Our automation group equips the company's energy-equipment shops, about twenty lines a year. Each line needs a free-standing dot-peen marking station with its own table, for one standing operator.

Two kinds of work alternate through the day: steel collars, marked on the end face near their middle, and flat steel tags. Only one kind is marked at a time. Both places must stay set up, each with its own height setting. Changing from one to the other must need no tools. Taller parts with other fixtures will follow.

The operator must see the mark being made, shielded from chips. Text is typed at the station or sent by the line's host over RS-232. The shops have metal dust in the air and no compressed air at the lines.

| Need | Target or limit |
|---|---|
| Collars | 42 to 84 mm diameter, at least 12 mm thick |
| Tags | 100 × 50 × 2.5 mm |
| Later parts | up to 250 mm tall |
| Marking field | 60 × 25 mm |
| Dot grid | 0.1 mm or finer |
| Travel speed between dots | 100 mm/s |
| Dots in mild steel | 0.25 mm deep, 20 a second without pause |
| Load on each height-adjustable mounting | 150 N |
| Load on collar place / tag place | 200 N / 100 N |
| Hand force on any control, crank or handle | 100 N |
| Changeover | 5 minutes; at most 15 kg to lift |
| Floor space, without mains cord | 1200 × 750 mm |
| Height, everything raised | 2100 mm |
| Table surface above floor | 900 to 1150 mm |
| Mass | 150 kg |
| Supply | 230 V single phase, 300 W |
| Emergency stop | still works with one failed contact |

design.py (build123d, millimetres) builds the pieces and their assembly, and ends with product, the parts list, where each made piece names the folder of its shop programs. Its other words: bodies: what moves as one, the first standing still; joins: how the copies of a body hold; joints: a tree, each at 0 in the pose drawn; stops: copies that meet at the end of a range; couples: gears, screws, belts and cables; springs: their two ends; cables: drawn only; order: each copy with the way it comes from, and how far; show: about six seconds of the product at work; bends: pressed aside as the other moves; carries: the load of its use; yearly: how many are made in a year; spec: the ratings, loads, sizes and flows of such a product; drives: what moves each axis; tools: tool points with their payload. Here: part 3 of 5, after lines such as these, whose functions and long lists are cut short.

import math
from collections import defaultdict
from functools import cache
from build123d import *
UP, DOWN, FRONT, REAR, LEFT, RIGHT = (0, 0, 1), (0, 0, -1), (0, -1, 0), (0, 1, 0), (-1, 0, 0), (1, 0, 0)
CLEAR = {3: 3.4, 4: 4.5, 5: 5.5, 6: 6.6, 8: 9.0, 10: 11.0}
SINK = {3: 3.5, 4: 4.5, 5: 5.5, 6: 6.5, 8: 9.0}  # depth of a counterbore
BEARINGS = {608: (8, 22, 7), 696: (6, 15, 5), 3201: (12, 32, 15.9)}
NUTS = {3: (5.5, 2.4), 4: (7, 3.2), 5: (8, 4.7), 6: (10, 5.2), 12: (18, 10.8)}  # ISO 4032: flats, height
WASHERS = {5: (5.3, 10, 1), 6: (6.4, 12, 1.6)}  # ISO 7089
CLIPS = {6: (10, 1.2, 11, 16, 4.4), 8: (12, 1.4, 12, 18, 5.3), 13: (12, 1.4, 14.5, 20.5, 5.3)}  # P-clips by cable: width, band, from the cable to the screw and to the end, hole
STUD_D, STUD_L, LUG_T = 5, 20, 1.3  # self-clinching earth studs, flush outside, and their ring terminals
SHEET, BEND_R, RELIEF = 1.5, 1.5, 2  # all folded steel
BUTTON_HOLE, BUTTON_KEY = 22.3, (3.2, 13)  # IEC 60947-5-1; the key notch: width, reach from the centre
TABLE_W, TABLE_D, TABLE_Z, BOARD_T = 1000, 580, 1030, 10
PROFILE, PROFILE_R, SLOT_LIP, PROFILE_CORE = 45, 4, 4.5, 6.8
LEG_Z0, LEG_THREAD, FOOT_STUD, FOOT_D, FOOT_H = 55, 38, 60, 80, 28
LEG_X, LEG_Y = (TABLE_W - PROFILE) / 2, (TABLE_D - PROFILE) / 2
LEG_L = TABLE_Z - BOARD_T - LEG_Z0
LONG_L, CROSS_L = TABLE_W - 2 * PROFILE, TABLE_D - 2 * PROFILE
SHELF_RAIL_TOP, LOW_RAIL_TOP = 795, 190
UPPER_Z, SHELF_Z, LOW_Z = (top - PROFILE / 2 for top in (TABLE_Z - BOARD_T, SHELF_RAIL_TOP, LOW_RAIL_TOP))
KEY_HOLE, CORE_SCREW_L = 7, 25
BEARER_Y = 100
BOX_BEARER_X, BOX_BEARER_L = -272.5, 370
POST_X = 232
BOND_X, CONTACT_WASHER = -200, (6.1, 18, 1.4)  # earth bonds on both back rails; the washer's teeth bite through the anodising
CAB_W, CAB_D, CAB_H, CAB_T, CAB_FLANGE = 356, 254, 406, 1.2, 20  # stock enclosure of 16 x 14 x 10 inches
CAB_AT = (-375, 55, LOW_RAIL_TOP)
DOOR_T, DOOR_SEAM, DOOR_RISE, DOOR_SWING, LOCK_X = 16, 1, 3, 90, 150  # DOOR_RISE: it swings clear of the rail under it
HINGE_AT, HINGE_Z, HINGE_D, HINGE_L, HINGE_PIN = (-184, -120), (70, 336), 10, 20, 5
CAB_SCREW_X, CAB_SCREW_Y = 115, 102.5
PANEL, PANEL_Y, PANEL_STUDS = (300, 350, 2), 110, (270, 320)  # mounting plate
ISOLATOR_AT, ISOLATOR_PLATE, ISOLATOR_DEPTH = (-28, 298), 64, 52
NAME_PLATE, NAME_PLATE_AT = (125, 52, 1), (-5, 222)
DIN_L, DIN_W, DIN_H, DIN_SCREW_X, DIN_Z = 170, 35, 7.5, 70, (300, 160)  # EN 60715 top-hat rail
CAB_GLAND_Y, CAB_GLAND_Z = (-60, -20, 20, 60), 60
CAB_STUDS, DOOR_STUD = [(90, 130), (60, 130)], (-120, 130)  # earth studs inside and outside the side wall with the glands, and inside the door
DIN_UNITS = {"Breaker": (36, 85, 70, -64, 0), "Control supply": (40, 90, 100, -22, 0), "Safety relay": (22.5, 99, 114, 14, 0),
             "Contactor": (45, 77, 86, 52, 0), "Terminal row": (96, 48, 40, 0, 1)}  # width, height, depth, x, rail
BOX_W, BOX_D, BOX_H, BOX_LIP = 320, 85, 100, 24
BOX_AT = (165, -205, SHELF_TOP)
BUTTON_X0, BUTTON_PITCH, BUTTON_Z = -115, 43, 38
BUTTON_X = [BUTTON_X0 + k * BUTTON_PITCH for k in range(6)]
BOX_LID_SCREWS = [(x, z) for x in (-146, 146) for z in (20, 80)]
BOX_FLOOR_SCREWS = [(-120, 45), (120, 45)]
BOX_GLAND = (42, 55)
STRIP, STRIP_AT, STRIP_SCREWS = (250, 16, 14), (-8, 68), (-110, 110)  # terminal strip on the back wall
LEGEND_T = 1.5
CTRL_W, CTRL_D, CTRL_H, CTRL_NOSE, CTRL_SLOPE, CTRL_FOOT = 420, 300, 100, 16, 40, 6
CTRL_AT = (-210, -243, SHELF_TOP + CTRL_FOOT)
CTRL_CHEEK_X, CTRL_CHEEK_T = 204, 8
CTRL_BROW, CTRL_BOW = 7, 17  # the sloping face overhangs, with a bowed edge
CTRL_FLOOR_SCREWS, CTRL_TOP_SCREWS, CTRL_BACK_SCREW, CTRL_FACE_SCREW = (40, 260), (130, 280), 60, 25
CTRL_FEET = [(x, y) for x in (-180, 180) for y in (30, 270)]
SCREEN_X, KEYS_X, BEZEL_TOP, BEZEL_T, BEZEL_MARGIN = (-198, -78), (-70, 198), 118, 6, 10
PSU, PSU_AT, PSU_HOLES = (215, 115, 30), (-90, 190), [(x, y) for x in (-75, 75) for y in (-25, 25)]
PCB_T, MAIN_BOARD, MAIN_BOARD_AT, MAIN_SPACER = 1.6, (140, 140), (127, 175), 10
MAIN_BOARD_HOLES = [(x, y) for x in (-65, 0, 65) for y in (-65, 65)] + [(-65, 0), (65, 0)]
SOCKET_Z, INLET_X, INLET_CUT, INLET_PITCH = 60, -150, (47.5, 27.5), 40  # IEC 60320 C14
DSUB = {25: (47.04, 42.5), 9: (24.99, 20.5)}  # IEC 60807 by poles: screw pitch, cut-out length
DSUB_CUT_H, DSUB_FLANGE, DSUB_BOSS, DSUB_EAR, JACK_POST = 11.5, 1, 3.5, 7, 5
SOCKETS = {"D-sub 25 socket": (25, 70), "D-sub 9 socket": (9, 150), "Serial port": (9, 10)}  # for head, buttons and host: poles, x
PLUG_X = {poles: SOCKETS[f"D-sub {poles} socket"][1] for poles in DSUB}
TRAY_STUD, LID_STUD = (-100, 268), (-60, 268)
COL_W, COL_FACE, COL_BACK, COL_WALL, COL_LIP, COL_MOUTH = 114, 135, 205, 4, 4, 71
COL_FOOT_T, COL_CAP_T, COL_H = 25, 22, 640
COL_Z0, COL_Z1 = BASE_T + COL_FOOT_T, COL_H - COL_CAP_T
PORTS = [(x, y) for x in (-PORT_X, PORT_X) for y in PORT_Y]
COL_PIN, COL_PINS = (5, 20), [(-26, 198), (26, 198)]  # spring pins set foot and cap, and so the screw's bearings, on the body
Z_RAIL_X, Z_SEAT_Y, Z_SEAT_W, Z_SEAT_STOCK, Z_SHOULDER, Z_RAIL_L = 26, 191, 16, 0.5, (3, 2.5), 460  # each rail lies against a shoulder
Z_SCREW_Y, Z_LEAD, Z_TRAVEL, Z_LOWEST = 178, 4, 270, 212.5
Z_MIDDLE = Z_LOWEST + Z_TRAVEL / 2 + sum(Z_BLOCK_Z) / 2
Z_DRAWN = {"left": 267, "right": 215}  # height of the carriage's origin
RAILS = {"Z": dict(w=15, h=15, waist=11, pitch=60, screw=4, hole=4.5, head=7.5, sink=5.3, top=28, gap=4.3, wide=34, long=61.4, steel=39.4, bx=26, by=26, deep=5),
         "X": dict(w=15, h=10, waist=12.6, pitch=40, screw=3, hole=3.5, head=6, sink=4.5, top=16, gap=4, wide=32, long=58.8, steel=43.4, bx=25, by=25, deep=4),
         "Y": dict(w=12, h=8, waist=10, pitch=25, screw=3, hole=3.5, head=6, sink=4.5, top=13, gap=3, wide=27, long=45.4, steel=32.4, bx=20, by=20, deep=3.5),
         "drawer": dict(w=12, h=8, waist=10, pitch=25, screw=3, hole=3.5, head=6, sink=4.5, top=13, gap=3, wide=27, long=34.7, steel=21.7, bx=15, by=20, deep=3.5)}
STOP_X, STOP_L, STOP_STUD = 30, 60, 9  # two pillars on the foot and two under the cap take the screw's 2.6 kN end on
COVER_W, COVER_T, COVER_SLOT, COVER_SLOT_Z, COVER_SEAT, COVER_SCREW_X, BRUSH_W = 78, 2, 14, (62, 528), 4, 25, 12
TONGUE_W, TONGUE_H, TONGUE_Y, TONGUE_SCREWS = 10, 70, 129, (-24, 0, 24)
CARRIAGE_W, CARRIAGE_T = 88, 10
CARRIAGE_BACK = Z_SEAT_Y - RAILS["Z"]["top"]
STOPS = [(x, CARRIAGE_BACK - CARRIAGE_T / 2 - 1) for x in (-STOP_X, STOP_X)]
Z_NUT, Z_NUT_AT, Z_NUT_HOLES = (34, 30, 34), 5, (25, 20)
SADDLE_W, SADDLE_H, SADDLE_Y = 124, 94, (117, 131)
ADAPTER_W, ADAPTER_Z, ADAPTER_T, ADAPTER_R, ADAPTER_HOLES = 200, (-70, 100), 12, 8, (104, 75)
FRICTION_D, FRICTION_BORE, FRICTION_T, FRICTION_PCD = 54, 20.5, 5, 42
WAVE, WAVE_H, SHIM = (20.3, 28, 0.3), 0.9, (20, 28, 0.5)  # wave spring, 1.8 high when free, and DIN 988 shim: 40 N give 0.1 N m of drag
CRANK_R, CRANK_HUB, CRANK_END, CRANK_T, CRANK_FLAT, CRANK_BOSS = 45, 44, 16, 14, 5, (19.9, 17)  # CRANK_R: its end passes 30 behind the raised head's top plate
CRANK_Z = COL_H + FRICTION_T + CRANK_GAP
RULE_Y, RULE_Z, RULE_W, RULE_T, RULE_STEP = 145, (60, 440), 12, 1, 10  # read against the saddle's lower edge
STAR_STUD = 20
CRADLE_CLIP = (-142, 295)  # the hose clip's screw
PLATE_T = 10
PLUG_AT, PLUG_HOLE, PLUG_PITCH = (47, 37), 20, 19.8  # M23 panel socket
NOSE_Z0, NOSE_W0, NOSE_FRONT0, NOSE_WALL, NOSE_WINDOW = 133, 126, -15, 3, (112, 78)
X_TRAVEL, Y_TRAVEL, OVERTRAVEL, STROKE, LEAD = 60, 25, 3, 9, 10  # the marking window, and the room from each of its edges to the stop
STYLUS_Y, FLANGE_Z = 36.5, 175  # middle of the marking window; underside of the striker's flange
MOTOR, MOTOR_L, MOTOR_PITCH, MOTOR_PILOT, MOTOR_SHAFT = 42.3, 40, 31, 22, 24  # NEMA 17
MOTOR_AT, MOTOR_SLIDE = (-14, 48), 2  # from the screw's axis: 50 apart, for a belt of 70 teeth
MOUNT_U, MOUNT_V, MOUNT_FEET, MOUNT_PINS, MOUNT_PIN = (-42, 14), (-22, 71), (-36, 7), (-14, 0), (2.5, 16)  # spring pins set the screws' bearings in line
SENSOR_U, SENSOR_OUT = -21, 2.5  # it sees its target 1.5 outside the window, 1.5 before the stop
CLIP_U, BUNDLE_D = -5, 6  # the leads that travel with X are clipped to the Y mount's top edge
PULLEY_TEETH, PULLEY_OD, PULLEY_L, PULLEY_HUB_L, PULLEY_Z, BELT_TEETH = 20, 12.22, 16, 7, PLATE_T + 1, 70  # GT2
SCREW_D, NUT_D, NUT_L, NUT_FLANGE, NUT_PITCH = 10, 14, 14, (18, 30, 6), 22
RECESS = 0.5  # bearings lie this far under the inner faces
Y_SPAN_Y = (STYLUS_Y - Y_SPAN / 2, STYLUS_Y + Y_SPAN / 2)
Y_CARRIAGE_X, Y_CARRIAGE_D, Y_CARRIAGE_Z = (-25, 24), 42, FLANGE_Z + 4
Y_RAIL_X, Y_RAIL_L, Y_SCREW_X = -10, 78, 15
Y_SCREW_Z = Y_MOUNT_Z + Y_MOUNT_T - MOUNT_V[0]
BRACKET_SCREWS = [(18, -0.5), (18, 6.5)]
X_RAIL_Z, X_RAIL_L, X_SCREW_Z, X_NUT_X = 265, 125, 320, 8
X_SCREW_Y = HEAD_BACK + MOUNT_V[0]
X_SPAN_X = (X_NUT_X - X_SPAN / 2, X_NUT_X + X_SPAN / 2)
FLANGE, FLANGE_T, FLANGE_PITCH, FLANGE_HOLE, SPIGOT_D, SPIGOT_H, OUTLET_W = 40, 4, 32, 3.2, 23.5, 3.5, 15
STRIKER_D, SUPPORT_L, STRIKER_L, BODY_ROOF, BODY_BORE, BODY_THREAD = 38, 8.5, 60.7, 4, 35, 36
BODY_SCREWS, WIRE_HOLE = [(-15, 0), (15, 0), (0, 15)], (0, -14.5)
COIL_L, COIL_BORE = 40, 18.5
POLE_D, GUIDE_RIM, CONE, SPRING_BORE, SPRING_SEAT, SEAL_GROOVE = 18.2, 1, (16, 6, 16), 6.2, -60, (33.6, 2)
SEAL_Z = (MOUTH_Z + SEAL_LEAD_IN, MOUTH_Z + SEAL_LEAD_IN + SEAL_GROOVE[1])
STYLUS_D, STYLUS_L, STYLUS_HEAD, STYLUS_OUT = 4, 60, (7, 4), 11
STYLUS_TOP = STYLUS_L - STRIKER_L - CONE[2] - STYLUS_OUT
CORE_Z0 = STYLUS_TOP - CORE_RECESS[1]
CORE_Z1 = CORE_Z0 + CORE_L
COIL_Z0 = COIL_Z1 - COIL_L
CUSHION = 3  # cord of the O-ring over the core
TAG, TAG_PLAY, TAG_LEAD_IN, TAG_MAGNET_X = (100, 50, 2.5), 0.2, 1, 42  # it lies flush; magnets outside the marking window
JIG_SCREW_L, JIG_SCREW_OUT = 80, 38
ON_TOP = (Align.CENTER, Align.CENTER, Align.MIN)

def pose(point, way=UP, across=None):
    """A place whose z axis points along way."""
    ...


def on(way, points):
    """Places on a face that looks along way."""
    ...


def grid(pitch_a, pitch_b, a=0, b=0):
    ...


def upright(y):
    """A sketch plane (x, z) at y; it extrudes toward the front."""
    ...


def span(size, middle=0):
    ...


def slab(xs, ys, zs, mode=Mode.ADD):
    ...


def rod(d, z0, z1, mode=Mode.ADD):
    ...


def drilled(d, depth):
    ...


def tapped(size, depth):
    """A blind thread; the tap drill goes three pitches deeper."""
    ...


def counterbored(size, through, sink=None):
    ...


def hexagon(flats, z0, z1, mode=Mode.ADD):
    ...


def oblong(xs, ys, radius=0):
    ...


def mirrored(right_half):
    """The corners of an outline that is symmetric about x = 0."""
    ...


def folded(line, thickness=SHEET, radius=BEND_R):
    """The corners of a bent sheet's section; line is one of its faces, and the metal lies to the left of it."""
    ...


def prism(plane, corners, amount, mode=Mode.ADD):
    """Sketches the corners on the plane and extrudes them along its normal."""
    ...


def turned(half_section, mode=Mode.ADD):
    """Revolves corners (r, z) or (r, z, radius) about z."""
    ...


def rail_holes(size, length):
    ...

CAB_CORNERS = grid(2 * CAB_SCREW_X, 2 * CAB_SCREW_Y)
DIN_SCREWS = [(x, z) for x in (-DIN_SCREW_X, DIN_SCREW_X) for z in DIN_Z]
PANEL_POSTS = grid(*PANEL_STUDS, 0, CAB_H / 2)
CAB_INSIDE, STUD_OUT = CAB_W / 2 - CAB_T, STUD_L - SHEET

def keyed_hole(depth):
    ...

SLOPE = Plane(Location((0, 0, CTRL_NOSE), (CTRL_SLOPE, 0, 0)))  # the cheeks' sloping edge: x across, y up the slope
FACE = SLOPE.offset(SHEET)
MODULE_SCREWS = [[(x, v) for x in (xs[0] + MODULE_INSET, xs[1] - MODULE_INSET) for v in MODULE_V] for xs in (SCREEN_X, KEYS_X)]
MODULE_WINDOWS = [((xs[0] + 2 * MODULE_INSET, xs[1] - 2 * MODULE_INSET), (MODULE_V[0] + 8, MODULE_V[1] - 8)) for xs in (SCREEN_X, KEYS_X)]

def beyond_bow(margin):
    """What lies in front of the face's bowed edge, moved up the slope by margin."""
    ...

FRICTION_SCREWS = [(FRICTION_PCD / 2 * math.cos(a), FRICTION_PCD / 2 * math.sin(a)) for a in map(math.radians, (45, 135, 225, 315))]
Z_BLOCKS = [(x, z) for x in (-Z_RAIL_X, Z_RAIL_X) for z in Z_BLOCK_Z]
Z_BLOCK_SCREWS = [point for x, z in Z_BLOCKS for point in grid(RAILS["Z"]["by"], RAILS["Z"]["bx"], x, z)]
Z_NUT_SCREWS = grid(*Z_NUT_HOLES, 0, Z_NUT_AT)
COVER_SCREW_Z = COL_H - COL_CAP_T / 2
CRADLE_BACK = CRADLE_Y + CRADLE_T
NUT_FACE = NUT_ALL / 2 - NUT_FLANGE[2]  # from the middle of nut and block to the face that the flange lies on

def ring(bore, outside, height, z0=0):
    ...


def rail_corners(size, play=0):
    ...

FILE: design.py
def guide_block(size):
    r = RAILS[size]
    with BuildPart() as block:
        slab(span(r["steel"]), span(r["wide"]), (r["gap"], r["top"]))
        slab(span(r["long"]), span(r["wide"] - 1), (r["gap"], r["top"] - 1))
        prism(Plane.YZ.offset(-r["long"] / 2), rail_corners(size, 0.05), r["long"], Mode.SUBTRACT)
        with Locations(*[(x, y, r["top"]) for x, y in grid(r["bx"], r["by"])]):
            drilled(r["screw"], r["deep"])
    return block.part


Z_JOURNAL_TOP = CRANK_Z + CRANK_T - 0.7


def make_z_screw():
    shoulder = COL_H - BEARINGS[3201][2]
    with BuildPart() as spindle:
        turned([(0, COL_Z0 - 11), (4.5, COL_Z0 - 11), (5, COL_Z0 - 10.5), (5, COL_Z0 + 2), (8, COL_Z0 + 2), (8, shoulder), (6, shoulder), (6, Z_JOURNAL_TOP), (0, Z_JOURNAL_TOP)])
        slab((-8, -CRANK_FLAT), (-6, 6), (CRANK_Z, Z_JOURNAL_TOP), Mode.SUBTRACT)
        with Locations((0, 0, Z_JOURNAL_TOP)):
            tapped(6, 13)
    return spindle.part


def make_z_nut():
    with BuildPart() as nut:
        Box(*Z_NUT)
        rod(24, -Z_NUT[2] / 2 - 16, 0)  # preload spring
        rod(27, -Z_NUT[2] / 2 - 28, -Z_NUT[2] / 2 - 16)  # second nut
        rod(16.1, -2 * Z_NUT[2], Z_NUT[2], Mode.SUBTRACT)
        with on(FRONT, [(x, -Z_NUT[1] / 2, z) for x, z in grid(*Z_NUT_HOLES)]):
            drilled(4, 10)
    return nut.part


def make_brush_strip():
    with BuildPart() as strip:
        slab((0, BRUSH_W), (0, 3), span(COVER_SLOT_Z[1] - COVER_SLOT_Z[0]))
    return strip.part


def make_grip_spindle():
    with BuildPart() as spindle:
        turned([(0, -12), (3, -12), (3, 0), (7, 0), (7, 6), (5, 8), (5, 20), (3.5, 20), (3.5, 60), (0, 60)])
    return spindle.part


def make_grip():
    with BuildPart() as grip:
        turned([(3.55, 20), (6, 20), (9.5, 48, 60), (8, 76, 6), (0, 76), (0, 60.2), (3.55, 60.2)])
    return grip.part


def make_star_knob():
    with BuildPart() as knob:
        with BuildSketch(Plane.XY.offset(8)):
            Circle(12.5)
            with PolarLocations(15.5, 7):
                Circle(4.5, mode=Mode.SUBTRACT)
        extrude(amount=8)
        rod(12, 0, 8)
        rod(5, -STAR_STUD, 0)
    return knob.part


def make_knob_screw():
    with BuildPart() as knob:
        turned([(0, -JIG_SCREW_L), (3, -JIG_SCREW_L), (4, 1 - JIG_SCREW_L), (4, 0), (8, 0), (8, 8), (14, 8, 2), (14, 22, 4), (7, 22), (7, 19), (0, 19)])
    return knob.part


def make_tag():
    with BuildPart() as tag:
        prism(Plane.XY, oblong(span(TAG[0]), span(TAG[1]), 6), TAG[2])
    return tag.part


# ---------------------------------------------------------------- drive parts of the head
def motor_block(z0, z1):
    half, corner = MOTOR / 2, MOTOR / 2 - 4.5
    prism(Plane.XY.offset(z0), mirrored([(corner, -half), (half, -corner), (half, corner), (corner, half)]), z1 - z0)


def make_stepper():
    with BuildPart() as motor:
        motor_block(-MOTOR_L, 0)
        rod(MOTOR_PILOT, 0, 2)
        rod(5.1, -MOTOR_L + 4, 2, Mode.SUBTRACT)
        with Locations(*grid(MOTOR_PITCH, MOTOR_PITCH)):
            drilled(3, 4.5)
        slab((-MOTOR / 2 - 5, -MOTOR / 2), (-8, 8), (1 - MOTOR_L, 9 - MOTOR_L))  # keyed four-pole socket
    return motor.part


def make_stepper_shaft():
    with BuildPart() as shaft:
        rod(5, -MOTOR_L + 4.2, MOTOR_SHAFT)
        slab((-4, -2), (-3, 3), (MOTOR_SHAFT - 15, MOTOR_SHAFT), Mode.SUBTRACT)
    return shaft.part


def pulley(bore):
    with BuildPart() as part:
        with BuildSketch(Plane.XY.offset(PULLEY_HUB_L + 1)):
            Circle(PULLEY_OD / 2)
            with PolarLocations(PULLEY_OD / 2, PULLEY_TEETH):
                Rectangle(1.5, 1.2, mode=Mode.SUBTRACT)
        extrude(amount=PULLEY_L - PULLEY_HUB_L - 2)
        rod(16, 0, PULLEY_HUB_L + 1)
        rod(16, PULLEY_L - 1, PULLEY_L)
        rod(bore, 0, PULLEY_L, Mode.SUBTRACT)
        with on(LEFT, [(-8, 0, PULLEY_HUB_L / 2)]):
            drilled(3, 8)
    return part.part


def make_belt():
    centres = math.hypot(*MOTOR_AT)
    with BuildPart() as belt:
        with BuildSketch():
            with Locations((centres / 2, 0)):
                SlotCenterToCenter(centres, PULLEY_OD + 1.26)
                SlotCenterToCenter(centres, PULLEY_OD, mode=Mode.SUBTRACT)
        extrude(amount=3, both=True)
    return belt.part


def lead_screw(length):
    """The origin is on the motor mount's inner face."""
    end, tip = -length - RECESS - BEARINGS[696][2], PULLEY_Z + PULLEY_L
    with BuildPart() as spindle:
        turned([(0, end), (2.7, end), (3, end + 0.3), (3, -length - RECESS), (4, -length - RECESS), (4, -length), (SCREW_D / 2, -length), (SCREW_D / 2, RECESS),
                (4, RECESS), (4, tip - 0.4), (3.6, tip), (0, tip)])
        slab((-5, -3.5), (-4, 4), (PULLEY_Z, tip), Mode.SUBTRACT)
    return spindle.part


def make_lead_nut():
    with BuildPart() as nut:
        prism(Plane.XY, oblong(span(NUT_FLANGE[0]), span(NUT_FLANGE[1]), 5), NUT_FLANGE[2])
        rod(NUT_D, 0.5 - NUT_L, 0)
        rod(SCREW_D + 0.1, -NUT_L, NUT_FLANGE[2], Mode.SUBTRACT)
        with Locations(*[(0, y, NUT_FLANGE[2]) for y in span(NUT_PITCH)]):
            counterbored(3, NUT_FLANGE[2])
    return nut.part


def make_origin_sensor():
    with BuildPart() as sensor:
        rod(5, -SENSOR_OUT, 16)
    return sensor.part


def make_coil():
    return ring(COIL_BORE, BODY_BORE - 0.2, COIL_L, COIL_Z0)


def make_stylus():
    tip = STYLUS_TOP - STYLUS_L
    with BuildPart() as pin:
        under = STYLUS_TOP - STYLUS_HEAD[1]
        turned([(0, tip), (0.1, tip), (STYLUS_D / 2 - 0.01, tip + 2), (STYLUS_D / 2 - 0.01, under), (STYLUS_HEAD[0] / 2, under), (STYLUS_HEAD[0] / 2, STYLUS_TOP), (0, STYLUS_TOP)])
    return pin.part


def make_bellows():
    """Its rim lies under z = 0; the pleats stand up in the nose's window."""
    def fold(k):
        share = k / 6
        w, d = (wide + (STRIKER_D - wide) * share for wide in (NOSE_WINDOW[0] - 3, NOSE_WINDOW[1] - 3))
        return oblong(span(w), span(d), 15 + (STRIKER_D / 2 - 15) * share)

    with BuildPart() as bellows:
        prism(Plane.XY, oblong(span(NOSE_WINDOW[0] + 12), span(NOSE_WINDOW[1] + 12), 20), -0.8)
        for k in range(1, 6, 2):
            prism(Plane.XY, fold(k - 1), 6)
            prism(Plane.XY.offset(-0.8), [(x - math.copysign(0.8, x), y - math.copysign(0.8, y), r - 0.8) for x, y, r in fold(k - 1)], 6, Mode.SUBTRACT)
            prism(Plane.XY.offset(-0.8), [(x + math.copysign(0.8, x), y + math.copysign(0.8, y), r + 0.8) for x, y, r in fold(k)], 6)
            prism(Plane.XY, fold(k), 6, Mode.SUBTRACT)
        rod(STRIKER_D, -1, 6, Mode.SUBTRACT)
    return bellows.part


# ---------------------------------------------------------------- electrical parts; a panel's outer face is z = 0
def make_head_socket():
    with BuildPart() as socket:
        prism(Plane.XY, oblong(span(26), span(26), 3), 3)
        rod(PLUG_HOLE - 0.4, -PLATE_T - 2, 16)
        with Locations(*[(x, y, 3) for x, y in grid(PLUG_PITCH, PLUG_PITCH)]):
            drilled(3.2, 3)
    return socket.part


def make_head_plug():
    with BuildPart() as plug:
        turned([(9.85, 6), (12, 6), (12, 22), (10, 24), (8.5, 40), (0, 40), (0, 16), (9.85, 16)])
    return plug.part


def dsub_socket(poles):
    """It lies behind the wall; the jack posts screw into its flange."""
    pitch, cut = DSUB[poles]
    with BuildPart() as socket:
        prism(Plane.XY.offset(-SHEET), oblong(span(pitch + 6), span(12.5), 1), -DSUB_FLANGE)
        prism(Plane.XY.offset(-SHEET), oblong(span(cut - 4.1), span(7.9), 2), 6)  # mating shell
        prism(Plane.XY.offset(-SHEET), oblong(span(cut - 1.2), span(10.7), 2), -5.5)  # rear shell
        slab(span(cut - 6), span(5), (-11, -SHEET))  # solder cups
        with Locations(*[(u, 0, -SHEET) for u in span(pitch)]):
            rod(5, -DSUB_FLANGE - DSUB_BOSS, 0)
            drilled(3, DSUB_FLANGE + DSUB_BOSS)  # M3
    return socket.part


def dsub_plug(poles):
    """The hood's ears are screwed to the jack posts."""
    pitch, cut = DSUB[poles]
    seat, ear, hood = JACK_POST, pitch / 2 + 3.5, pitch / 2 - 3.5
    with BuildPart() as plug:
        prism(upright(7.5), mirrored([(ear, seat), (ear, seat + DSUB_EAR), (hood, seat + DSUB_EAR), (hood, 24, 2), (8, 44, 2)]), 15)
        prism(Plane.XY.offset(seat), oblong(span(cut - 2.8), span(9.1), 2.5), -6)
        prism(Plane.XY.offset(seat), oblong(span(cut - 3.9), span(8.1), 2), -6, Mode.SUBTRACT)
        with Locations(*[(u, 0, seat + DSUB_EAR) for u in span(pitch)]):
            drilled(3.2, DSUB_EAR)
    return plug.part


def make_mains_inlet():
    with BuildPart() as inlet:
        prism(Plane.XY, mirrored([(12, -15.5 - 9.5, 4), (25.75, -15.5, 2), (25.75, 15.5, 2), (12, 15.5 + 9.5, 4)]), 3)
        prism(Plane.XY, oblong(span(INLET_CUT[0] - 0.5), span(INLET_CUT[1] - 0.5), 1), -24)
        slab((-22, -5), (-12, 12), (-14, 3), Mode.SUBTRACT)
        slab((8, 20), (-10, 10), (3, 7))  # rocker
        with Locations(*[(0, y, 3) for y in span(INLET_PITCH)]):
            drilled(CLEAR[3], 3)
    return inlet.part


def make_mains_plug():
    with BuildPart() as plug:
        slab((-21.8, -5.2), (-11.8, 11.8), (-14, 36))
    return plug.part


def make_power_supply():
    (x0, x1), ys = span(PSU[0]), span(PSU[1])
    with BuildPart() as supply:
        slab((x0 + 17, x1), ys, (0, PSU[2]))
        slab((x0, x0 + 17), (ys[0] + 10, ys[1] - 10), (0, 18))  # terminal row
        with on(DOWN, [(x, y, 0) for x, y in PSU_HOLES]):
            drilled(4, 4.5)
    return supply.part


def front_module(k, xs):
    with BuildPart() as module:
        prism(Plane.XY, oblong(xs, (-CTRL_BROW - CTRL_BOW, BEZEL_TOP)), BEZEL_T)
        extrude(beyond_bow(BEZEL_MARGIN), BEZEL_T, dir=UP, mode=Mode.SUBTRACT)
        (x0, x1), (v0, v1) = MODULE_WINDOWS[k]
        slab((x0 + 2, x1 - 2), (v0 + 2, v1 - 2), (-8, 0))
        with on(DOWN, [(x, v, 0) for x, v in MODULE_SCREWS[k]]):
            drilled(3, BEZEL_T - 0.5)
    return module.part


def make_screen():
    with BuildPart() as screen:
        add(front_module(0, SCREEN_X))
        prism(Plane.XY.offset(BEZEL_T), oblong(span(96, sum(SCREEN_X) / 2), span(55, 72), 1), -0.8, Mode.SUBTRACT)
        with BuildSketch(Plane.XY.offset(BEZEL_T)):
            with Locations((sum(SCREEN_X) / 2, 26)):
                with GridLocations(18, 1, 5, 1):
                    RectangleRounded(13, 11, 2)
        extrude(amount=1)
    return screen.part


def make_keyboard():
    with BuildPart() as keyboard:
        add(front_module(1, KEYS_X))
        with BuildSketch(Plane.XY.offset(BEZEL_T)):
            with Locations((sum(KEYS_X) / 2, 58)):
                with GridLocations(17, 18, 15, 6):
                    Rectangle(13.5, 14)
        extrude(amount=2)
    return keyboard.part


def gland(size):
    with BuildPart() as part:
        rod(size, -9, 0)
        hexagon(size + 5, 0, 6)
        turned([(0, 6), (size / 2 + 2.5, 6), (size / 2 + 2.5, size + 7, 0.3 * size), (0, size + 7)])
        rod(size / 2 + 1, -9, size + 7, Mode.SUBTRACT)
    return part.part


def make_operator():
    """Bezel and barrel of a 22 mm control."""
    with BuildPart() as operator:
        turned([(0, -16), (11, -16), (11, 0), (14.75, 0), (14.75, 8), (12.8, 10), (11.4, 10), (11.4, 3), (0, 3)])
        slab(span(BUTTON_KEY[0] - 0.2), (0, BUTTON_KEY[1] - 0.2), (-LEGEND_T - SHEET + 0.2, 0))
    return operator.part


def make_contact_block():
    """With its fixing ring, which draws the bezel onto legend holder and panel."""
    with BuildPart() as block:
        rod(29, -10, 0)
        slab(span(30), span(38), (-44, -10))
        rod(22, -14, 0, Mode.SUBTRACT)
    return block.part


def make_push_cap():
    with BuildPart() as cap:
        turned([(0, 3), (11.25, 3), (11.25, 14, 1.5), (0, 14)])
    return cap.part


def make_selector_handle():
    with BuildPart() as handle:
        rod(22.5, 3, 10)
        prism(Plane.XY.offset(10), oblong(span(7), span(27), 3), 15)
    return handle.part


def make_mushroom():
    with BuildPart() as head:
        turned([(0, 3), (11.25, 3), (11.25, 19), (20, 19, 1.5), (20, 38, 9), (0, 38)])
    return head.part


def make_legend_holder():
    with BuildPart() as holder:
        prism(Plane.XY, oblong(span(32), (-15, 43), 2), LEGEND_T)
        slab(span(32), (18, 43), (LEGEND_T, 3.5))
        slab(span(27), (21, 40), (2.5, 3.5), Mode.SUBTRACT)
        with Locations((0, 0, LEGEND_T)):
            keyed_hole(LEGEND_T)
    return holder.part


def make_legend():
    with BuildPart() as legend:
        slab(span(27), (21, 40), (2.5, 3.5))
    return legend.part

def make_isolator_plate():
    with BuildPart() as plate:
        prism(Plane.XY, oblong(span(ISOLATOR_PLATE), span(ISOLATOR_PLATE), 5), 8)
        rod(22, -14, 0)
        slab(span(BUTTON_KEY[0] - 0.2), (0, BUTTON_KEY[1] - 0.2), (0.2 - CAB_T, 0))
        rod(24, 4, 8, Mode.SUBTRACT)
        rod(32, 1, 4, Mode.SUBTRACT)  # the knob's collar is captive here
    return plate.part


def make_isolator_knob():
    with BuildPart() as knob:
        turned([(0, 1), (16, 1), (16, 4), (12, 4), (12, 8), (25, 8), (23, 24, 3), (0, 24)])
        prism(Plane.XY.offset(24), oblong(span(46), span(12), 4), 14)
    return knob.part


def make_isolator_body():
    with BuildPart() as body:
        prism(Plane.XY, oblong(span(46), span(56), 3), -ISOLATOR_DEPTH)
        rod(22, -14, 0, Mode.SUBTRACT)
    return body.part


def make_terminal_strip():
    with BuildPart() as strip:
        Box(*STRIP, align=ON_TOP)
        with Locations(*[(x, 0, STRIP[2]) for x in STRIP_SCREWS]):
            counterbored(3, STRIP[2], STRIP[2] - 4)
    return strip.part


def make_din_rail():
    with BuildPart() as rail:
        prism(Plane.YZ.offset(-DIN_L / 2), folded([(-DIN_W / 2, DIN_H - 1), (-13.5, DIN_H - 1), (-13.5, 0), (13.5, 0), (13.5, DIN_H - 1), (DIN_W / 2, DIN_H - 1)], 1, 0.3), DIN_L)
        with Locations(*[(x, 0, 1) for x in (-DIN_SCREW_X, DIN_SCREW_X)]):
            drilled(CLEAR[4], 1)
    return rail.part


def din_unit(name):
    """A housing with two sprung hooks behind the rail's lips; the rail's foot lies on z = 0."""
    width, height, depth = DIN_UNITS[name][:3]
    hook = [(DIN_W / 2 + 0.05, DIN_H), (DIN_W / 2 + 0.05, DIN_H - 1), (DIN_W / 2 - 0.6, DIN_H - 1), (DIN_W / 2 + 0.4, 3.5), (DIN_W / 2 + 1.6, 3.5), (DIN_W / 2 + 1.6, DIN_H)]
    step = [(height / 2, DIN_H), (height / 2, 0.72 * depth), (0.3 * height, 0.72 * depth), (0.3 * height, depth)]
    with BuildPart() as unit:
        prism(Plane.YZ.offset(-width / 2), mirrored(hook + step), width)
    return unit.part


def make_wall_plug():
    with BuildPart() as plug:
        turned([(0, 0), (18, 0), (18, 18), (15, 36, 4), (7, 44), (6, 62), (0, 62)])
        with Locations(*[(x, 0) for x in span(19)]):
            rod(4.8, -19, 0)
    return plug.part


# ================================================================ places and order of assembly
at, bodies, joins = defaultdict(list), defaultdict(list, table=[]), []
SCREW_NAMES = {"ISO4762": "Cap screw", "ISO7380": "Button screw", "ISO10642": "Sunk screw", "ISO4026": "Set screw", "ISO4017": "Hex screw"}
CAP, BUTTON, SUNK, GRUB, HEX = SCREW_NAMES
screws_used = {}
HERE = Location()
SIDES = (-1, 1)


def neat(vector):
    return [round(value, 3) + 0 for value in Vector(vector)]


class Bench:
    """A group that is built aside. It notes where each copy lies, what it moves with, and the steps in their order."""

    def __init__(self, name, frame=HERE, body="table"):
        self.name, self.frame, self.body, self.steps = name, frame, body, []

    def point(self, *xyz):
        return neat((self.frame * Pos(*xyz)).position)

    def way(self, way):
        return neat(Vector(self.point(*way)) - Vector(self.point(0, 0, 0)))

    def lay(self, piece, *places, body=None):
        names = []
        for place in places or [HERE]:
            at[piece].append(self.frame * place)
            names.append(f"{piece}-{len(at[piece])}")
        bodies[body or self.body] += names
        return names

    def step(self, names, way=None, travel=0, **more):
        self.steps.append({"put": names, **({"from": self.way(way), "travel": travel} if way else {}), **more})
        return names

    def put(self, piece, places=(), way=None, travel=0, body=None, join=None):
        names = self.step(self.lay(piece, *places, body=body), way, travel)
        if join:
            joins.extend([name, join[0], join[1]] for name in names)
        return names

    def screws(self, standard, size, length, way, points, body=None, reach=0, black=False, then=()):
        piece = f"{SCREW_NAMES[standard]} M{size}x{length}"
        screws_used[piece] = {"bought": f"{standard} M{size}x{length}", "finish": "blackened steel" if black or standard in (CAP, GRUB) else "zinc steel"}
        names, out = self.lay(piece, *[pose(point, way) for point in points], body=body), length + reach + 2
        return self.step(names, path=[neat(Vector(way) * out), *then]) if then else self.step(names, way, out)

    def take(self, group, way=None, travel=0, **more):
        self.steps.append({"group": group.name, "steps": group.steps})
        self.step(["@" + group.name], way, travel, **more)


def opposite(way):
    return tuple(-value for value in way)


def clip_place(screw_place, d):
    return screw_place * Pos(-CLIPS[d][2], 0)


def bolt_through(bench, size, length, points, top, grip, black=False, then=()):
    """Screws from above, washers and lock nuts under a board."""
    bench.screws(BUTTON, size, length, UP, [(x, y, top) for x, y in points], black=black)
    for piece, under in ((f"Washer M{size}", 0), (f"Lock nut M{size}", WASHERS[size][2])):
        bench.step(bench.lay(piece, *[pose((x, y, top - grip - under), DOWN) for x, y in points]), path=[[0, 0, -length], *then])


# ---------------------------------------------------------------- table
BONDS = [pose((BOND_X, LEG_Y, top), UP, FRONT) for top in (LOW_RAIL_TOP, SHELF_RAIL_TOP)]


def build_rail(name, piece, middle, way, length, across=None, nuts=(), ends=SIDES):
    """A rail with hammer nuts in its upper slot and its core screws started."""
    bench = Bench(name)
    bench.put(piece, [pose(middle, way, across)])
    for along in sorted(nuts, reverse=True):
        bench.put("Hammer nut", [pose(Vector(middle) + Vector(way) * along + Vector(0, 0, PROFILE / 2 - SLOT_LIP), UP, way)], opposite(way), length)
    for end in ends:
        bench.screws(BUTTON, 8, CORE_SCREW_L, tuple(end * value for value in way), [Vector(middle) + Vector(way) * end * (length / 2 + SLOT_LIP)])
    return bench


def build_ladder(name, z, nuts):
    """Two bearers slid into the slots of two cross rails."""
    ladder = Bench(name)
    ladder.take(build_rail(f"{name} left rail", "Cross rail", (-LEG_X, 0, z), REAR, CROSS_L, UP))
    ladder.take(build_rail(f"{name} front bearer", "Long rail", (0, -BEARER_Y, z), RIGHT, LONG_L, nuts=nuts), FRONT, 200)
    ladder.take(build_rail(f"{name} rear bearer", "Long rail", (0, BEARER_Y, z), RIGHT, LONG_L, nuts=nuts), REAR, 200)
    ladder.take(build_rail(f"{name} right rail", "Cross rail", (LEG_X, 0, z), REAR, CROSS_L, UP), FRONT, CROSS_L)
    return ladder


def lower_into_legs(bench, group, z):
    bench.take(group, UP, TABLE_Z - z + PROFILE)


def build_frame_foot(station):
    corners = grid(2 * LEG_X, 2 * LEG_Y)
    station.put("Levelling foot", [Pos(x, y) for x, y in corners])
    station.put("Nut M12", [Pos(x, y, LEG_Z0 - NUTS[12][1]) for x, y in corners], UP, FOOT_STUD)
    station.put("Leg", [Pos(x, y, LEG_Z0 + LEG_L / 2) for x, y in corners], UP, FOOT_STUD)
    cabinet_nuts = [CAB_AT[1] + side * CAB_SCREW_X for side in SIDES]
    lower_into_legs(station, build_rail("low left rail", "Cross rail", (-LEG_X, 0, LOW_Z), REAR, CROSS_L, UP, cabinet_nuts), LOW_Z)
    lower_into_legs(station, build_rail("low right rail", "Cross rail", (LEG_X, 0, LOW_Z), REAR, CROSS_L, UP), LOW_Z)
    back = build_rail("low back rail", "Low rail", (0, LEG_Y, LOW_Z), RIGHT, LONG_L, DOWN, [BOND_X])
    middle = (CROSS_L - BOX_BEARER_L) / 2
    bearer = build_rail("cabinet bearer", "Box bearer", (BOX_BEARER_X, middle, LOW_Z), REAR, BOX_BEARER_L, UP, [y - middle for y in cabinet_nuts], [1])
    bearer.put("End cap", [pose((BOX_BEARER_X, middle - BOX_BEARER_L / 2, LOW_Z), FRONT)], FRONT, 15, join=("Box bearer-1", "press"))
    back.take(bearer, LEFT, 240)
    lower_into_legs(station, back, LOW_Z)


def build_level(station, name, z, nuts, back_nuts=()):
    lower_into_legs(station, build_ladder(name, z, nuts), z)
    for side, word, own in zip(SIDES, ("front", "back"), ((), back_nuts)):
        lower_into_legs(station, build_rail(f"{name} {word} rail", "Long rail", (0, side * LEG_Y, z), RIGHT, LONG_L, nuts=own), z)


def fit_bond(station, place):
    station.put("Contact washer", [place], UP, 10)
    station.put("Rail lug", [place * Pos(0, 0, CONTACT_WASHER[2])], UP, 10)
    station.screws(BUTTON, 6, 12, UP, [(place * Pos(0, 0, CONTACT_WASHER[2] + LUG_T)).position])


# ---------------------------------------------------------------- cabinet, button box and controller
CABINET, BOX, CONTROLLER = Pos(*CAB_AT) * Rot(0, 0, -90), Pos(*BOX_AT), Pos(*CTRL_AT)
joints, stops, couples = [], [], []
CONTROLS = ["Stop mushroom", "Blue cap", "Selector handle", "Selector handle", "Red cap", "Green cap"]
CONTROL_KINDS = {"Stop mushroom": "Emergency stop", "Blue cap": "Reset button", "Selector handle": "Selector", "Red cap": "Stop button", "Green cap": "Start button"}

INNER_STUD, OUTER_STUD = CABINET * pose((-CAB_INSIDE, *CAB_STUDS[0]), RIGHT), CABINET * pose((-CAB_W / 2, *CAB_STUDS[1]), LEFT)
HATCH_STUD = CABINET * pose((DOOR_STUD[0], CAB_T - CAB_D / 2, DOOR_STUD[1]), REAR, LEFT)
FLOOR_STUD, ROOF_STUD = CONTROLLER * pose((*TRAY_STUD, SHEET), UP, FRONT), CONTROLLER * pose((*LID_STUD, CTRL_H - SHEET), DOWN, LEFT)


def lug_place(k):
    """Each lug lies under a nut of its own; a second one points the other way."""
    return Pos(0, 0, NUTS[STUD_D][1] + k * (NUTS[STUD_D][1] + LUG_T)) * Rot(0, 0, 180 * k)


def fit_lugs(bench, face, lugs):
    fitter = Bench("", face, bench.body)
    fitter.put("Nut M5", [HERE], UP, 20)
    for k in range(lugs):
        fitter.put("Earth lug", [lug_place(k)], UP, 20)
        fitter.put("Nut M5", [lug_place(k) * Pos(0, 0, LUG_T)], UP, 20)
    bench.steps += fitter.steps


def fit_earth_stud(bench, face, sheet, lugs=1, thickness=SHEET):
    """The stud is clinched into the metal; the paint is masked round it."""
    fitter = Bench("", face)
    fitter.put("Earth stud", [Pos(0, 0, -thickness)], DOWN, STUD_L + 5, join=(sheet, "press"))
    fit_lugs(fitter, face, lugs)
    bench.steps += fitter.steps


def build_cabinet(station):
    panel = Bench("mounting plate", CABINET)
    panel.put("Mounting plate")
    rails = panel.put("DIN rail", [pose((0, PANEL_Y, z), FRONT) for z in DIN_Z], FRONT, 20)
    panel.screws(BUTTON, 4, 8, FRONT, [(x, PANEL_Y - 1, z) for x, z in DIN_SCREWS])
    for name, (*size, x, rail) in DIN_UNITS.items():
        panel.put(name, [pose((x, PANEL_Y, DIN_Z[rail]), FRONT)], FRONT, 20, join=(rails[rail], "snap"))
    cabinet = Bench("cabinet", CABINET)
    body = cabinet.put("Cabinet body")[0]
    for stud in (INNER_STUD, OUTER_STUD):
        fit_earth_stud(cabinet, stud, body, 2, CAB_T)
    cabinet.take(panel, FRONT, CAB_D)
    cabinet.put("Nut M5", [pose((x, PANEL_Y, z), FRONT) for x, z in PANEL_POSTS], FRONT, CAB_D)
    cabinet.put("Gland M20", [pose((-CAB_W / 2, y, CAB_GLAND_Z), LEFT) for y in CAB_GLAND_Y], LEFT, 20)
    cabinet.put("Gland nut M20", [pose((-CAB_INSIDE, y, CAB_GLAND_Z), RIGHT) for y in CAB_GLAND_Y], RIGHT, 20)
    front = pose((CAB_W / 2, *ISOLATOR_AT), RIGHT)
    cabinet.step(cabinet.lay("Isolator plate", front) + cabinet.lay("Isolator knob", front), RIGHT, 20)
    cabinet.put("Isolator body", [front * Pos(0, 0, -CAB_T)], LEFT, 20)
    cabinet.put("Name plate", [pose((CAB_W / 2, *NAME_PLATE_AT), RIGHT)], RIGHT, 20, join=(body, "glue"))
    door = Bench("cabinet door", CABINET, "door")
    leaf = door.put("Cabinet door")[0]
    fit_lugs(door, HATCH_STUD, 1)
    outer, outward = Bench("", CABINET), cabinet.way((0, -CAB_D, 0))
    outer.take(cabinet, UP, TABLE_Z)
    outer.screws(BUTTON, 6, 12, UP, [(x, y, CAB_T) for x, y in CAB_CORNERS], then=[[0, 0, 60], outward])
    outer.take(door, path=[[0, 0, HINGE_L], outward])
    station.steps += outer.steps
    joints.append({"name": "door", "type": "hinge", "on": "table", "moves": "door", "at": door.point(*HINGE_AT, HINGE_Z[0]), "axis": DOWN, "range": [0, DOOR_SWING],
                   "lifts_off": True, "holds_by": [body, leaf]})  # the enclosure's own lock


def build_button_box(station):
    housing = Bench("button housing", BOX)
    housing.put("Button housing")
    clinched = [(x, 2 * SHEET, z) for x, z in BOX_LID_SCREWS] + [(STRIP_AT[0] + x, BOX_D, STRIP_AT[1]) for x in STRIP_SCREWS]
    housing.put("Clinch nut M3", [pose(point, REAR) for point in clinched], REAR, 10, join=("Button housing-1", "press"))
    housing.put("Gland M25", [pose((BOX_W / 2, *BOX_GLAND), RIGHT)], RIGHT, 20)
    housing.put("Gland nut M25", [pose((BOX_W / 2 - SHEET, *BOX_GLAND), LEFT)], LEFT, 20)
    housing.put("Terminal strip", [pose((STRIP_AT[0], BOX_D - SHEET, STRIP_AT[1]), FRONT)], UP, 45)
    housing.screws(BUTTON, 3, 8, FRONT, [(STRIP_AT[0] + x, BOX_D - SHEET - 4, STRIP_AT[1]) for x in STRIP_SCREWS], reach=BOX_D)
    panel = Bench("button panel", BOX)
    panel.put("Button panel")
    places = [pose((x, 0, BUTTON_Z), FRONT) for x in BUTTON_X]
    holders = panel.put("Legend holder", places, FRONT, 10)
    joins.extend([legend, holder, "glue"] for legend, holder in zip(panel.put("Legend", places, FRONT, 10), holders))
    for cap, place in zip(CONTROLS, places):
        kind, seat = CONTROL_KINDS[cap], place * Pos(0, 0, LEGEND_T)
        panel.step(panel.lay(f"{kind} bezel", seat) + panel.lay(cap, seat), FRONT, 25)
        panel.put(f"{kind} contacts", [place * Pos(0, 0, -SHEET)], REAR, 25)
    outer = Bench("", BOX)
    outer.take(housing, UP, 250)
    bolt_through(outer, 5, 20, BOX_FLOOR_SCREWS, SHEET, SHEET + BOARD_T)
    outer.take(panel, FRONT, 120)
    outer.screws(BUTTON, 3, 6, FRONT, [(x, 0, z) for x, z in BOX_LID_SCREWS])
    station.steps += outer.steps


def build_controller(station):
    case = Bench("controller", CONTROLLER)
    case.put("Controller tray")
    case.put("Clinch nut M3", [pose((INLET_X, CTRL_D - SHEET, z), FRONT) for z in span(INLET_PITCH, SOCKET_Z)], FRONT, 10, join=("Controller tray-1", "press"))
    fit_earth_stud(case, FLOOR_STUD, "Controller tray-1", 2)
    cheeks = (-CTRL_CHEEK_X, CTRL_CHEEK_X)
    case.put("Controller cheek", [Pos(x, 0) for x in cheeks], UP, CTRL_H)
    case.screws(BUTTON, 3, 8, DOWN, [(x, y, 0) for x in cheeks for y in CTRL_FLOOR_SCREWS])
    case.screws(BUTTON, 3, 8, REAR, [(x, CTRL_D, CTRL_BACK_SCREW) for x in cheeks])
    case.put("Power supply", [Pos(*PSU_AT, SHEET) * Rot(0, 0, 180)], UP, CTRL_H)
    case.screws(BUTTON, 4, 5, DOWN, [(PSU_AT[0] + x, PSU_AT[1] + y, 0) for x, y in PSU_HOLES])
    posts = [(MAIN_BOARD_AT[0] + x, MAIN_BOARD_AT[1] + y) for x, y in MAIN_BOARD_HOLES]
    case.put("Standoff", [Pos(x, y, SHEET) for x, y in posts], UP, CTRL_H)
    case.screws(BUTTON, 3, 6, DOWN, [(x, y, 0) for x, y in posts])
    case.put("Main board", [Pos(*MAIN_BOARD_AT, SHEET + MAIN_SPACER)], UP, CTRL_H)
    case.screws(BUTTON, 3, 6, UP, [(x, y, SHEET + MAIN_SPACER + PCB_T) for x, y in posts])
    case.put("Mains inlet", [pose((INLET_X, CTRL_D, SOCKET_Z), REAR)], REAR, 30)
    case.screws(BUTTON, 3, 8, REAR, [(INLET_X, CTRL_D + 3, z) for z in span(INLET_PITCH, SOCKET_Z)])
    for name, (poles, x) in SOCKETS.items():
        case.put(name, [pose((x, CTRL_D, SOCKET_Z), REAR)], FRONT, 15)
        case.put("Jack post", [pose((u, CTRL_D, SOCKET_Z), REAR) for u in span(DSUB[poles][0], x)], REAR, 15)
    feet = case.put("Rubber foot", [Pos(x, y) for x, y in CTRL_FEET], DOWN, 10, join=("Controller tray-1", "glue"))
    lid = Bench("controller lid", CONTROLLER)
    lid.put("Controller cover")
    fit_earth_stud(lid, ROOF_STUD, "Controller cover-1")
    normal = tuple(FACE.z_dir)
    for module in ("Screen", "Keyboard"):
        lid.put(module, [FACE.location], normal, 20)
    lid.screws(BUTTON, 3, 6, opposite(normal), [SLOPE.from_local_coords(point) for point in sum(MODULE_SCREWS, [])])
    case.take(lid, UP, 60)
    case.screws(BUTTON, 3, 8, UP, [(x, y, CTRL_H) for x in cheeks for y in CTRL_TOP_SCREWS])
    case.screws(BUTTON, 3, 8, normal, [FACE.from_local_coords((x, CTRL_FACE_SCREW)) for x in cheeks])
    case.put("Feed plug", [pose((INLET_X, CTRL_D, SOCKET_Z), REAR)], REAR, 25)
    for poles, x in PLUG_X.items():
        case.put(f"D-sub {poles} plug", [pose((x, CTRL_D, SOCKET_Z), REAR)], REAR, 15)
        case.screws(CAP, 3, 10, REAR, [(u, CTRL_D + JACK_POST + DSUB_EAR, SOCKET_Z) for u in span(DSUB[poles][0], x)], reach=25)
    station.take(case, UP, 250)
    joins.extend([foot, "Shelf-1", "rests"] for foot in feet)


# ---------------------------------------------------------------- columns
POSTS = {"left": Pos(-POST_X, 0, TABLE_Z), "right": Pos(POST_X, 0, TABLE_Z)}
CRADLE_CLIP_AT = pose((CRADLE_CLIP[0], CRADLE_BACK, CRADLE_CLIP[1]), REAR, LEFT)


def build_carriage(side):
    """Carriage, blocks and lead screw, ready to slide into the body."""
    height, crank = Z_DRAWN[side], f"{side} crank"
    carriage = Bench(f"{side} carriage", POSTS[side] * Pos(0, 0, height), f"{side} carriage")
    front = CARRIAGE_BACK - CARRIAGE_T + SINK[4]
    plate = carriage.put("Z carriage")[0]
    carriage.put("Z block", [pose((x, Z_SEAT_Y, z), FRONT, UP) for x, z in Z_BLOCKS], REAR, 20)
    carriage.screws(CAP, 4, 10, FRONT, [(x, front, z) for x, z in Z_BLOCK_SCREWS], reach=SINK[4])
    nut = Pos(0, Z_SCREW_Y, Z_NUT_AT)
    unit = carriage.lay("Z screw", Pos(0, Z_SCREW_Y, -height), body=crank) + carriage.lay("Z nut", nut)
    carriage.step(unit, REAR, 50)
    carriage.screws(CAP, 4, 14, FRONT, [(x, front, z) for x, z in Z_NUT_SCREWS], reach=SINK[4])
    return carriage, plate, unit


def build_column(side):
    height, moving, crank = Z_DRAWN[side], f"{side} carriage", f"{side} crank"
    column, rail_x = Bench(f"{side} column", POSTS[side]), (-Z_RAIL_X, Z_RAIL_X)
    body = column.put("Column body")[0]
    column.put("Z rail", [pose((x, Z_SEAT_Y, Z_MIDDLE), FRONT, UP) for x in rail_x], FRONT, 70)
    sunk = Z_SEAT_Y - RAILS["Z"]["h"] + RAILS["Z"]["sink"]
    column.screws(CAP, 4, 20, FRONT, [(x, sunk, Z_MIDDLE + z) for x in rail_x for z in rail_holes("Z", Z_RAIL_L)], reach=50)
    for way, z in ((DOWN, COL_Z0), (UP, COL_Z1)):
        column.put("Spring pin 5x20", [pose((x, y, z + way[2] * COL_PIN[1] / 2), way) for x, y in COL_PINS], way, 15, join=(body, "press"))
    foot = Bench(f"{side} column foot", POSTS[side])
    foot.put("Plain bush", [Pos(0, Z_SCREW_Y, COL_Z0)], UP, 15, join=(foot.put("Column foot")[0], "press"))
    lower = foot.put("Stop pillar", [Pos(x, y, COL_Z0) for x, y in STOPS], UP, 15)
    column.take(foot, DOWN, STOP_L + 10)
    column.put("Base", [], DOWN, 20)
    column.screws(CAP, 8, 60, DOWN, [(x, y, SINK[8]) for x, y in PORTS], reach=SINK[8])
    carriage, plate, (spindle, nut) = build_carriage(side)
    column.take(carriage, UP, COL_H)
    cap = Bench(f"{side} column cap", POSTS[side])
    cap.put("Column cap")
    upper = cap.put("Stop pillar", [pose((x, y, COL_Z1), DOWN) for x, y in STOPS], DOWN, 15)
    column.take(cap, UP, STOP_L + 50)
    column.screws(BUTTON, 8, 40, UP, [(x, y, COL_H) for x, y in PORTS])
    seat = Pos(0, Z_SCREW_Y, COL_H - BEARINGS[3201][2])
    column.step(column.lay("Bearing 3201 outer", seat) + column.lay("Bearing 3201 inner", seat, body=crank), UP, 40)
    column.put("Friction plate", [Pos(0, Z_SCREW_Y, COL_H)], UP, 30)
    column.screws(SUNK, 4, 16, UP, [(x, Z_SCREW_Y + y, COL_H + FRICTION_T) for x, y in FRICTION_SCREWS])
    washer = column.put("Wave washer", [Pos(0, Z_SCREW_Y, COL_H + FRICTION_T)], UP, 25)[0]
    shim = column.put("Shim", [Pos(0, Z_SCREW_Y, CRANK_Z - SHIM[2])], UP, 25, crank)[0]
    column.put("Crank", [Pos(0, Z_SCREW_Y, CRANK_Z)], UP, 30, crank)
    top = CRANK_Z + CRANK_T
    column.put("End washer", [Pos(0, Z_SCREW_Y, top)], UP, 10, crank)
    column.screws(BUTTON, 6, 12, UP, [(0, Z_SCREW_Y, top + 3)], crank)
    column.screws(GRUB, 6, 16, LEFT, [(-CRANK_FLAT - 16, Z_SCREW_Y, CRANK_Z + CRANK_T / 2)], crank)
    grip = Pos(CRANK_R, Z_SCREW_Y, top)
    column.step(column.lay("Grip spindle", grip, body=crank) + column.lay("Grip", grip, body=f"{side} grip"), UP, 20)
    cover = Bench(f"{side} cover", POSTS[side])
    sheet = cover.put("Column cover")[0]
    cover.put("Brush strip", [Pos(x, COL_FACE, sum(COVER_SLOT_Z) / 2) for x in (TONGUE_W / 2, -TONGUE_W / 2 - BRUSH_W)], REAR, 10, join=(sheet, "glue"))
    column.take(cover, path=[[0, 0, COVER_SEAT + 1], [0, -320, 0]])
    column.screws(BUTTON, 4, 8, FRONT, [(x, COL_FACE - COVER_T, COVER_SCREW_Z) for x in (-COVER_SCREW_X, COVER_SCREW_X)])
    column.put("Rule", [pose((COL_W / 2, RULE_Y, RULE_Z[0]), RIGHT)], RIGHT, 130, join=(body, "glue"))
    column.put("Saddle", [Pos(0, 0, height)], FRONT, 300, moving)
    column.screws(CAP, 5, 16, FRONT, [(0, SADDLE_Y[0] + SINK[5], height + z) for z in TONGUE_SCREWS], moving, reach=SINK[5])
    column.put("Adapter plate", [Pos(0, 0, height)], FRONT, 300, moving)
    column.screws(CAP, 6, 16, FRONT, [(x, SADDLE_Y[0] - ADAPTER_T + SINK[6], z) for x, z in grid(*ADAPTER_HOLES, 0, height)], moving, SINK[6])
    low, high, per_mm = Z_LOWEST - height, Z_LOWEST + Z_TRAVEL - height, -360 / Z_LEAD
    joints.extend([
        {"name": f"{side} crank", "type": "hinge", "on": "table", "moves": crank, "at": column.point(0, Z_SCREW_Y, COL_H), "axis": UP, "range": [high * per_mm, low * per_mm], "holds_by": [washer, shim]},
        {"name": f"{side} Z", "type": "slide", "on": "table", "moves": moving, "at": column.point(0, Z_SEAT_Y, height), "axis": UP, "range": [low, high]},
        {"name": f"{side} grip", "type": "hinge", "on": crank, "moves": f"{side} grip", "at": column.point(CRANK_R, Z_SCREW_Y, top), "axis": UP}])
    stops.extend({"joint": f"{side} Z", "at": end, "between": [plate, pillars[0]]} for end, pillars in ((low, lower), (high, upper)))
    couples.append({"follows": f"{side} Z", "drive": f"{side} crank", "ratio": 1 / per_mm, "between": [nut, spindle], "unit": True})
    return column


# ---------------------------------------------------------------- head
HEAD, LIFT = POSTS["right"], "right carriage"
X_STAGE = pose((X_SPAN_X[0], X_SCREW_Y, X_SCREW_Z), LEFT, DOWN)
Y_STAGE = pose((Y_SCREW_X, Y_SPAN_Y[0], Y_SCREW_Z), FRONT, RIGHT)
LEAD_CLIP_AT = Y_STAGE * pose((CLIP_U, MOUNT_V[1], PLATE_T / 2), REAR, LEFT)
STRIKER = HEAD * Pos(0, STYLUS_Y, FLANGE_Z)
RAIL_SUNK = {axis: rail["h"] - rail["sink"] for axis, rail in RAILS.items()}


def build_drive(axis, stage, body):
    """Motor mount with its bearing, sensor and motor."""
    drive = Bench(f"{axis} drive", HEAD * stage, body)
    drive.put("Motor mount")
    seat = Pos(0, 0, RECESS)
    drive.step(drive.lay("Bearing 608 outer", seat) + drive.lay("Bearing 608 inner", seat, body=f"{axis} screw"), DOWN, 15)
    drive.put("Origin sensor", [Pos(SENSOR_U, 0)], UP, 20)
    drive.put("Sensor nut", [Pos(SENSOR_U, 0, PLATE_T)], UP, 15)
    motor = drive.step(drive.lay("Stepper", Pos(*MOTOR_AT) * Rot(0, 0, 180 * (axis == "Y"))) + drive.lay("Stepper shaft", Pos(*MOTOR_AT), body=f"{axis} motor"), DOWN, 30)
    drive.screws(CAP, 3, 14, UP, [(u, v, PLATE_T) for u, v in grid(MOTOR_PITCH, MOTOR_PITCH, *MOTOR_AT)])
    return drive, motor


def fit_lead_screw(bench, axis, stage, length, carriage, turn):
    """Screw and nut go into the carriage's lug; beside the flange, a screw's flat head is the sensor's target."""
    fitter, face = Bench("", HEAD * stage, carriage), -length / 2 + NUT_FACE
    unit = fitter.step(fitter.lay(f"{axis} screw", body=f"{axis} screw") + fitter.lay(f"{axis} nut", Pos(0, 0, face) * Rot(0, 0, turn)), UP, length + 20)
    ends = [Vector(0, v).rotate(Axis.Z, turn) for v in span(NUT_PITCH)]
    fitter.screws(CAP, 3, 10, UP, [(end.X, end.Y, face + NUT_FLANGE[2] - SINK[3]) for end in ends], reach=SINK[3])
    fitter.screws(HEX, 4, 6, UP, [(SENSOR_U, 0, face)])
    bench.steps += fitter.steps
    return unit


def finish_drive(bench, axis, stage, length, body, carriage, travel, unit):
    """Floating bearing, pressure screw, pulleys and belt; then the axis' joints."""
    fitter, spindle, rotor = Bench("", HEAD * stage, body), f"{axis} screw", f"{axis} motor"
    far = pose((0, 0, -length - RECESS), DOWN)
    fitter.step(fitter.lay("Bearing 696 outer", far) + fitter.lay("Bearing 696 inner", far, body=spindle), DOWN, 15)
    fitter.put("Pressure screw", [far * Pos(0, 0, BEARINGS[696][2])], DOWN, 10)
    pulleys = []
    for piece, centre, flat, owner in (("Screw pulley", (0, 0), 3.5, spindle), ("Motor pulley", MOTOR_AT, 2, rotor)):
        pulleys += fitter.put(piece, [Pos(*centre, PULLEY_Z)], UP, 20, owner)
        fitter.screws(GRUB, 3, 4, LEFT, [(centre[0] - flat - 4, centre[1], PULLEY_Z + PULLEY_HUB_L / 2)], owner, reach=2)
    lie = Pos(0, 0, PULLEY_Z + (PULLEY_L + PULLEY_HUB_L) / 2) * Rot(0, 0, math.degrees(math.atan2(MOTOR_AT[1], MOTOR_AT[0])))
    belt = fitter.step(fitter.lay("Belt", lie), in_place="wound")[0]  # an endless belt: it goes on with the pulleys, and the motor's slots tension it
    bench.steps += fitter.steps
    along = fitter.way(DOWN)
    joints.extend([
        {"name": axis, "type": "slide", "on": body, "moves": carriage, "at": fitter.point(0, 0, -length / 2), "axis": along, "range": list(span(travel))},
        {"name": spindle, "type": "hinge", "on": body, "moves": spindle, "at": fitter.point(0, 0, 0), "axis": along},
        {"name": rotor, "type": "hinge", "on": body, "moves": rotor, "at": fitter.point(*MOTOR_AT, 0), "axis": along}])
    couples.extend([{"follows": spindle, "drive": axis, "ratio": -360 / LEAD, "between": unit, "unit": True},
                    {"follows": rotor, "drive": spindle, "between": pulleys[::-1], "belt": belt}])


def build_striker():
    striker = Bench("striker", STRIKER, "Y carriage")
    striker.put("Striker body")
    striker.put("Core sleeve", [], UP, 20, join=("Striker body-1", "press"))
    striker.put("Core cushion", [Pos(0, 0, CORE_Z1 + CUSHION / 2)], UP, 10)
    striker.put("Striker support", [], UP, 25)
    striker.screws(CAP, 3, 12, UP, [(x, y, 0) for x, y in BODY_SCREWS], reach=FLANGE_T + SPIGOT_H)
    striker.put("Coil", [], DOWN, 50, join=("Striker body-1", "glue"))  # heat-conducting epoxy
    striker.put("Core", [], DOWN, 65, "stylus")
    nose = Bench("guide", STRIKER, "Y carriage")
    nose.put("Guide")
    nose.put("Guide seal", [Pos(0, 0, sum(SEAL_Z) / 2)], UP, 15)
    nose.put("Return spring", [Pos(0, 0, SPRING_SEAT)], UP, 20)
    nose.put("Stylus", [], UP, 45, "stylus")
    striker.take(nose, DOWN, 40)
    joints.append({"name": "strike", "type": "slide", "on": "Y carriage", "moves": "stylus", "at": striker.point(0, 0, CORE_Z0), "axis": DOWN, "range": [0, STROKE]})
    stops.extend([{"joint": "strike", "at": 0, "between": ["Core-1", "Core cushion-1"]}, {"joint": "strike", "at": STROKE, "between": ["Core-1", "Guide-1"]}])
    return striker


def build_y_carriage():
    carriage = Bench("Y carriage", HEAD * Pos(0, STYLUS_Y, Y_CARRIAGE_Z), "Y carriage")
    carriage.put("Y carriage")
    carriage.put("Nut bracket", [pose((Y_SCREW_X, -NUT_FACE, Y_SCREW_Z - Y_CARRIAGE_Z), FRONT)], UP, 10)
    carriage.screws(CAP, 3, 12, DOWN, [(x, y, SINK[3]) for x, y in BRACKET_SCREWS], reach=SINK[3])
    return carriage
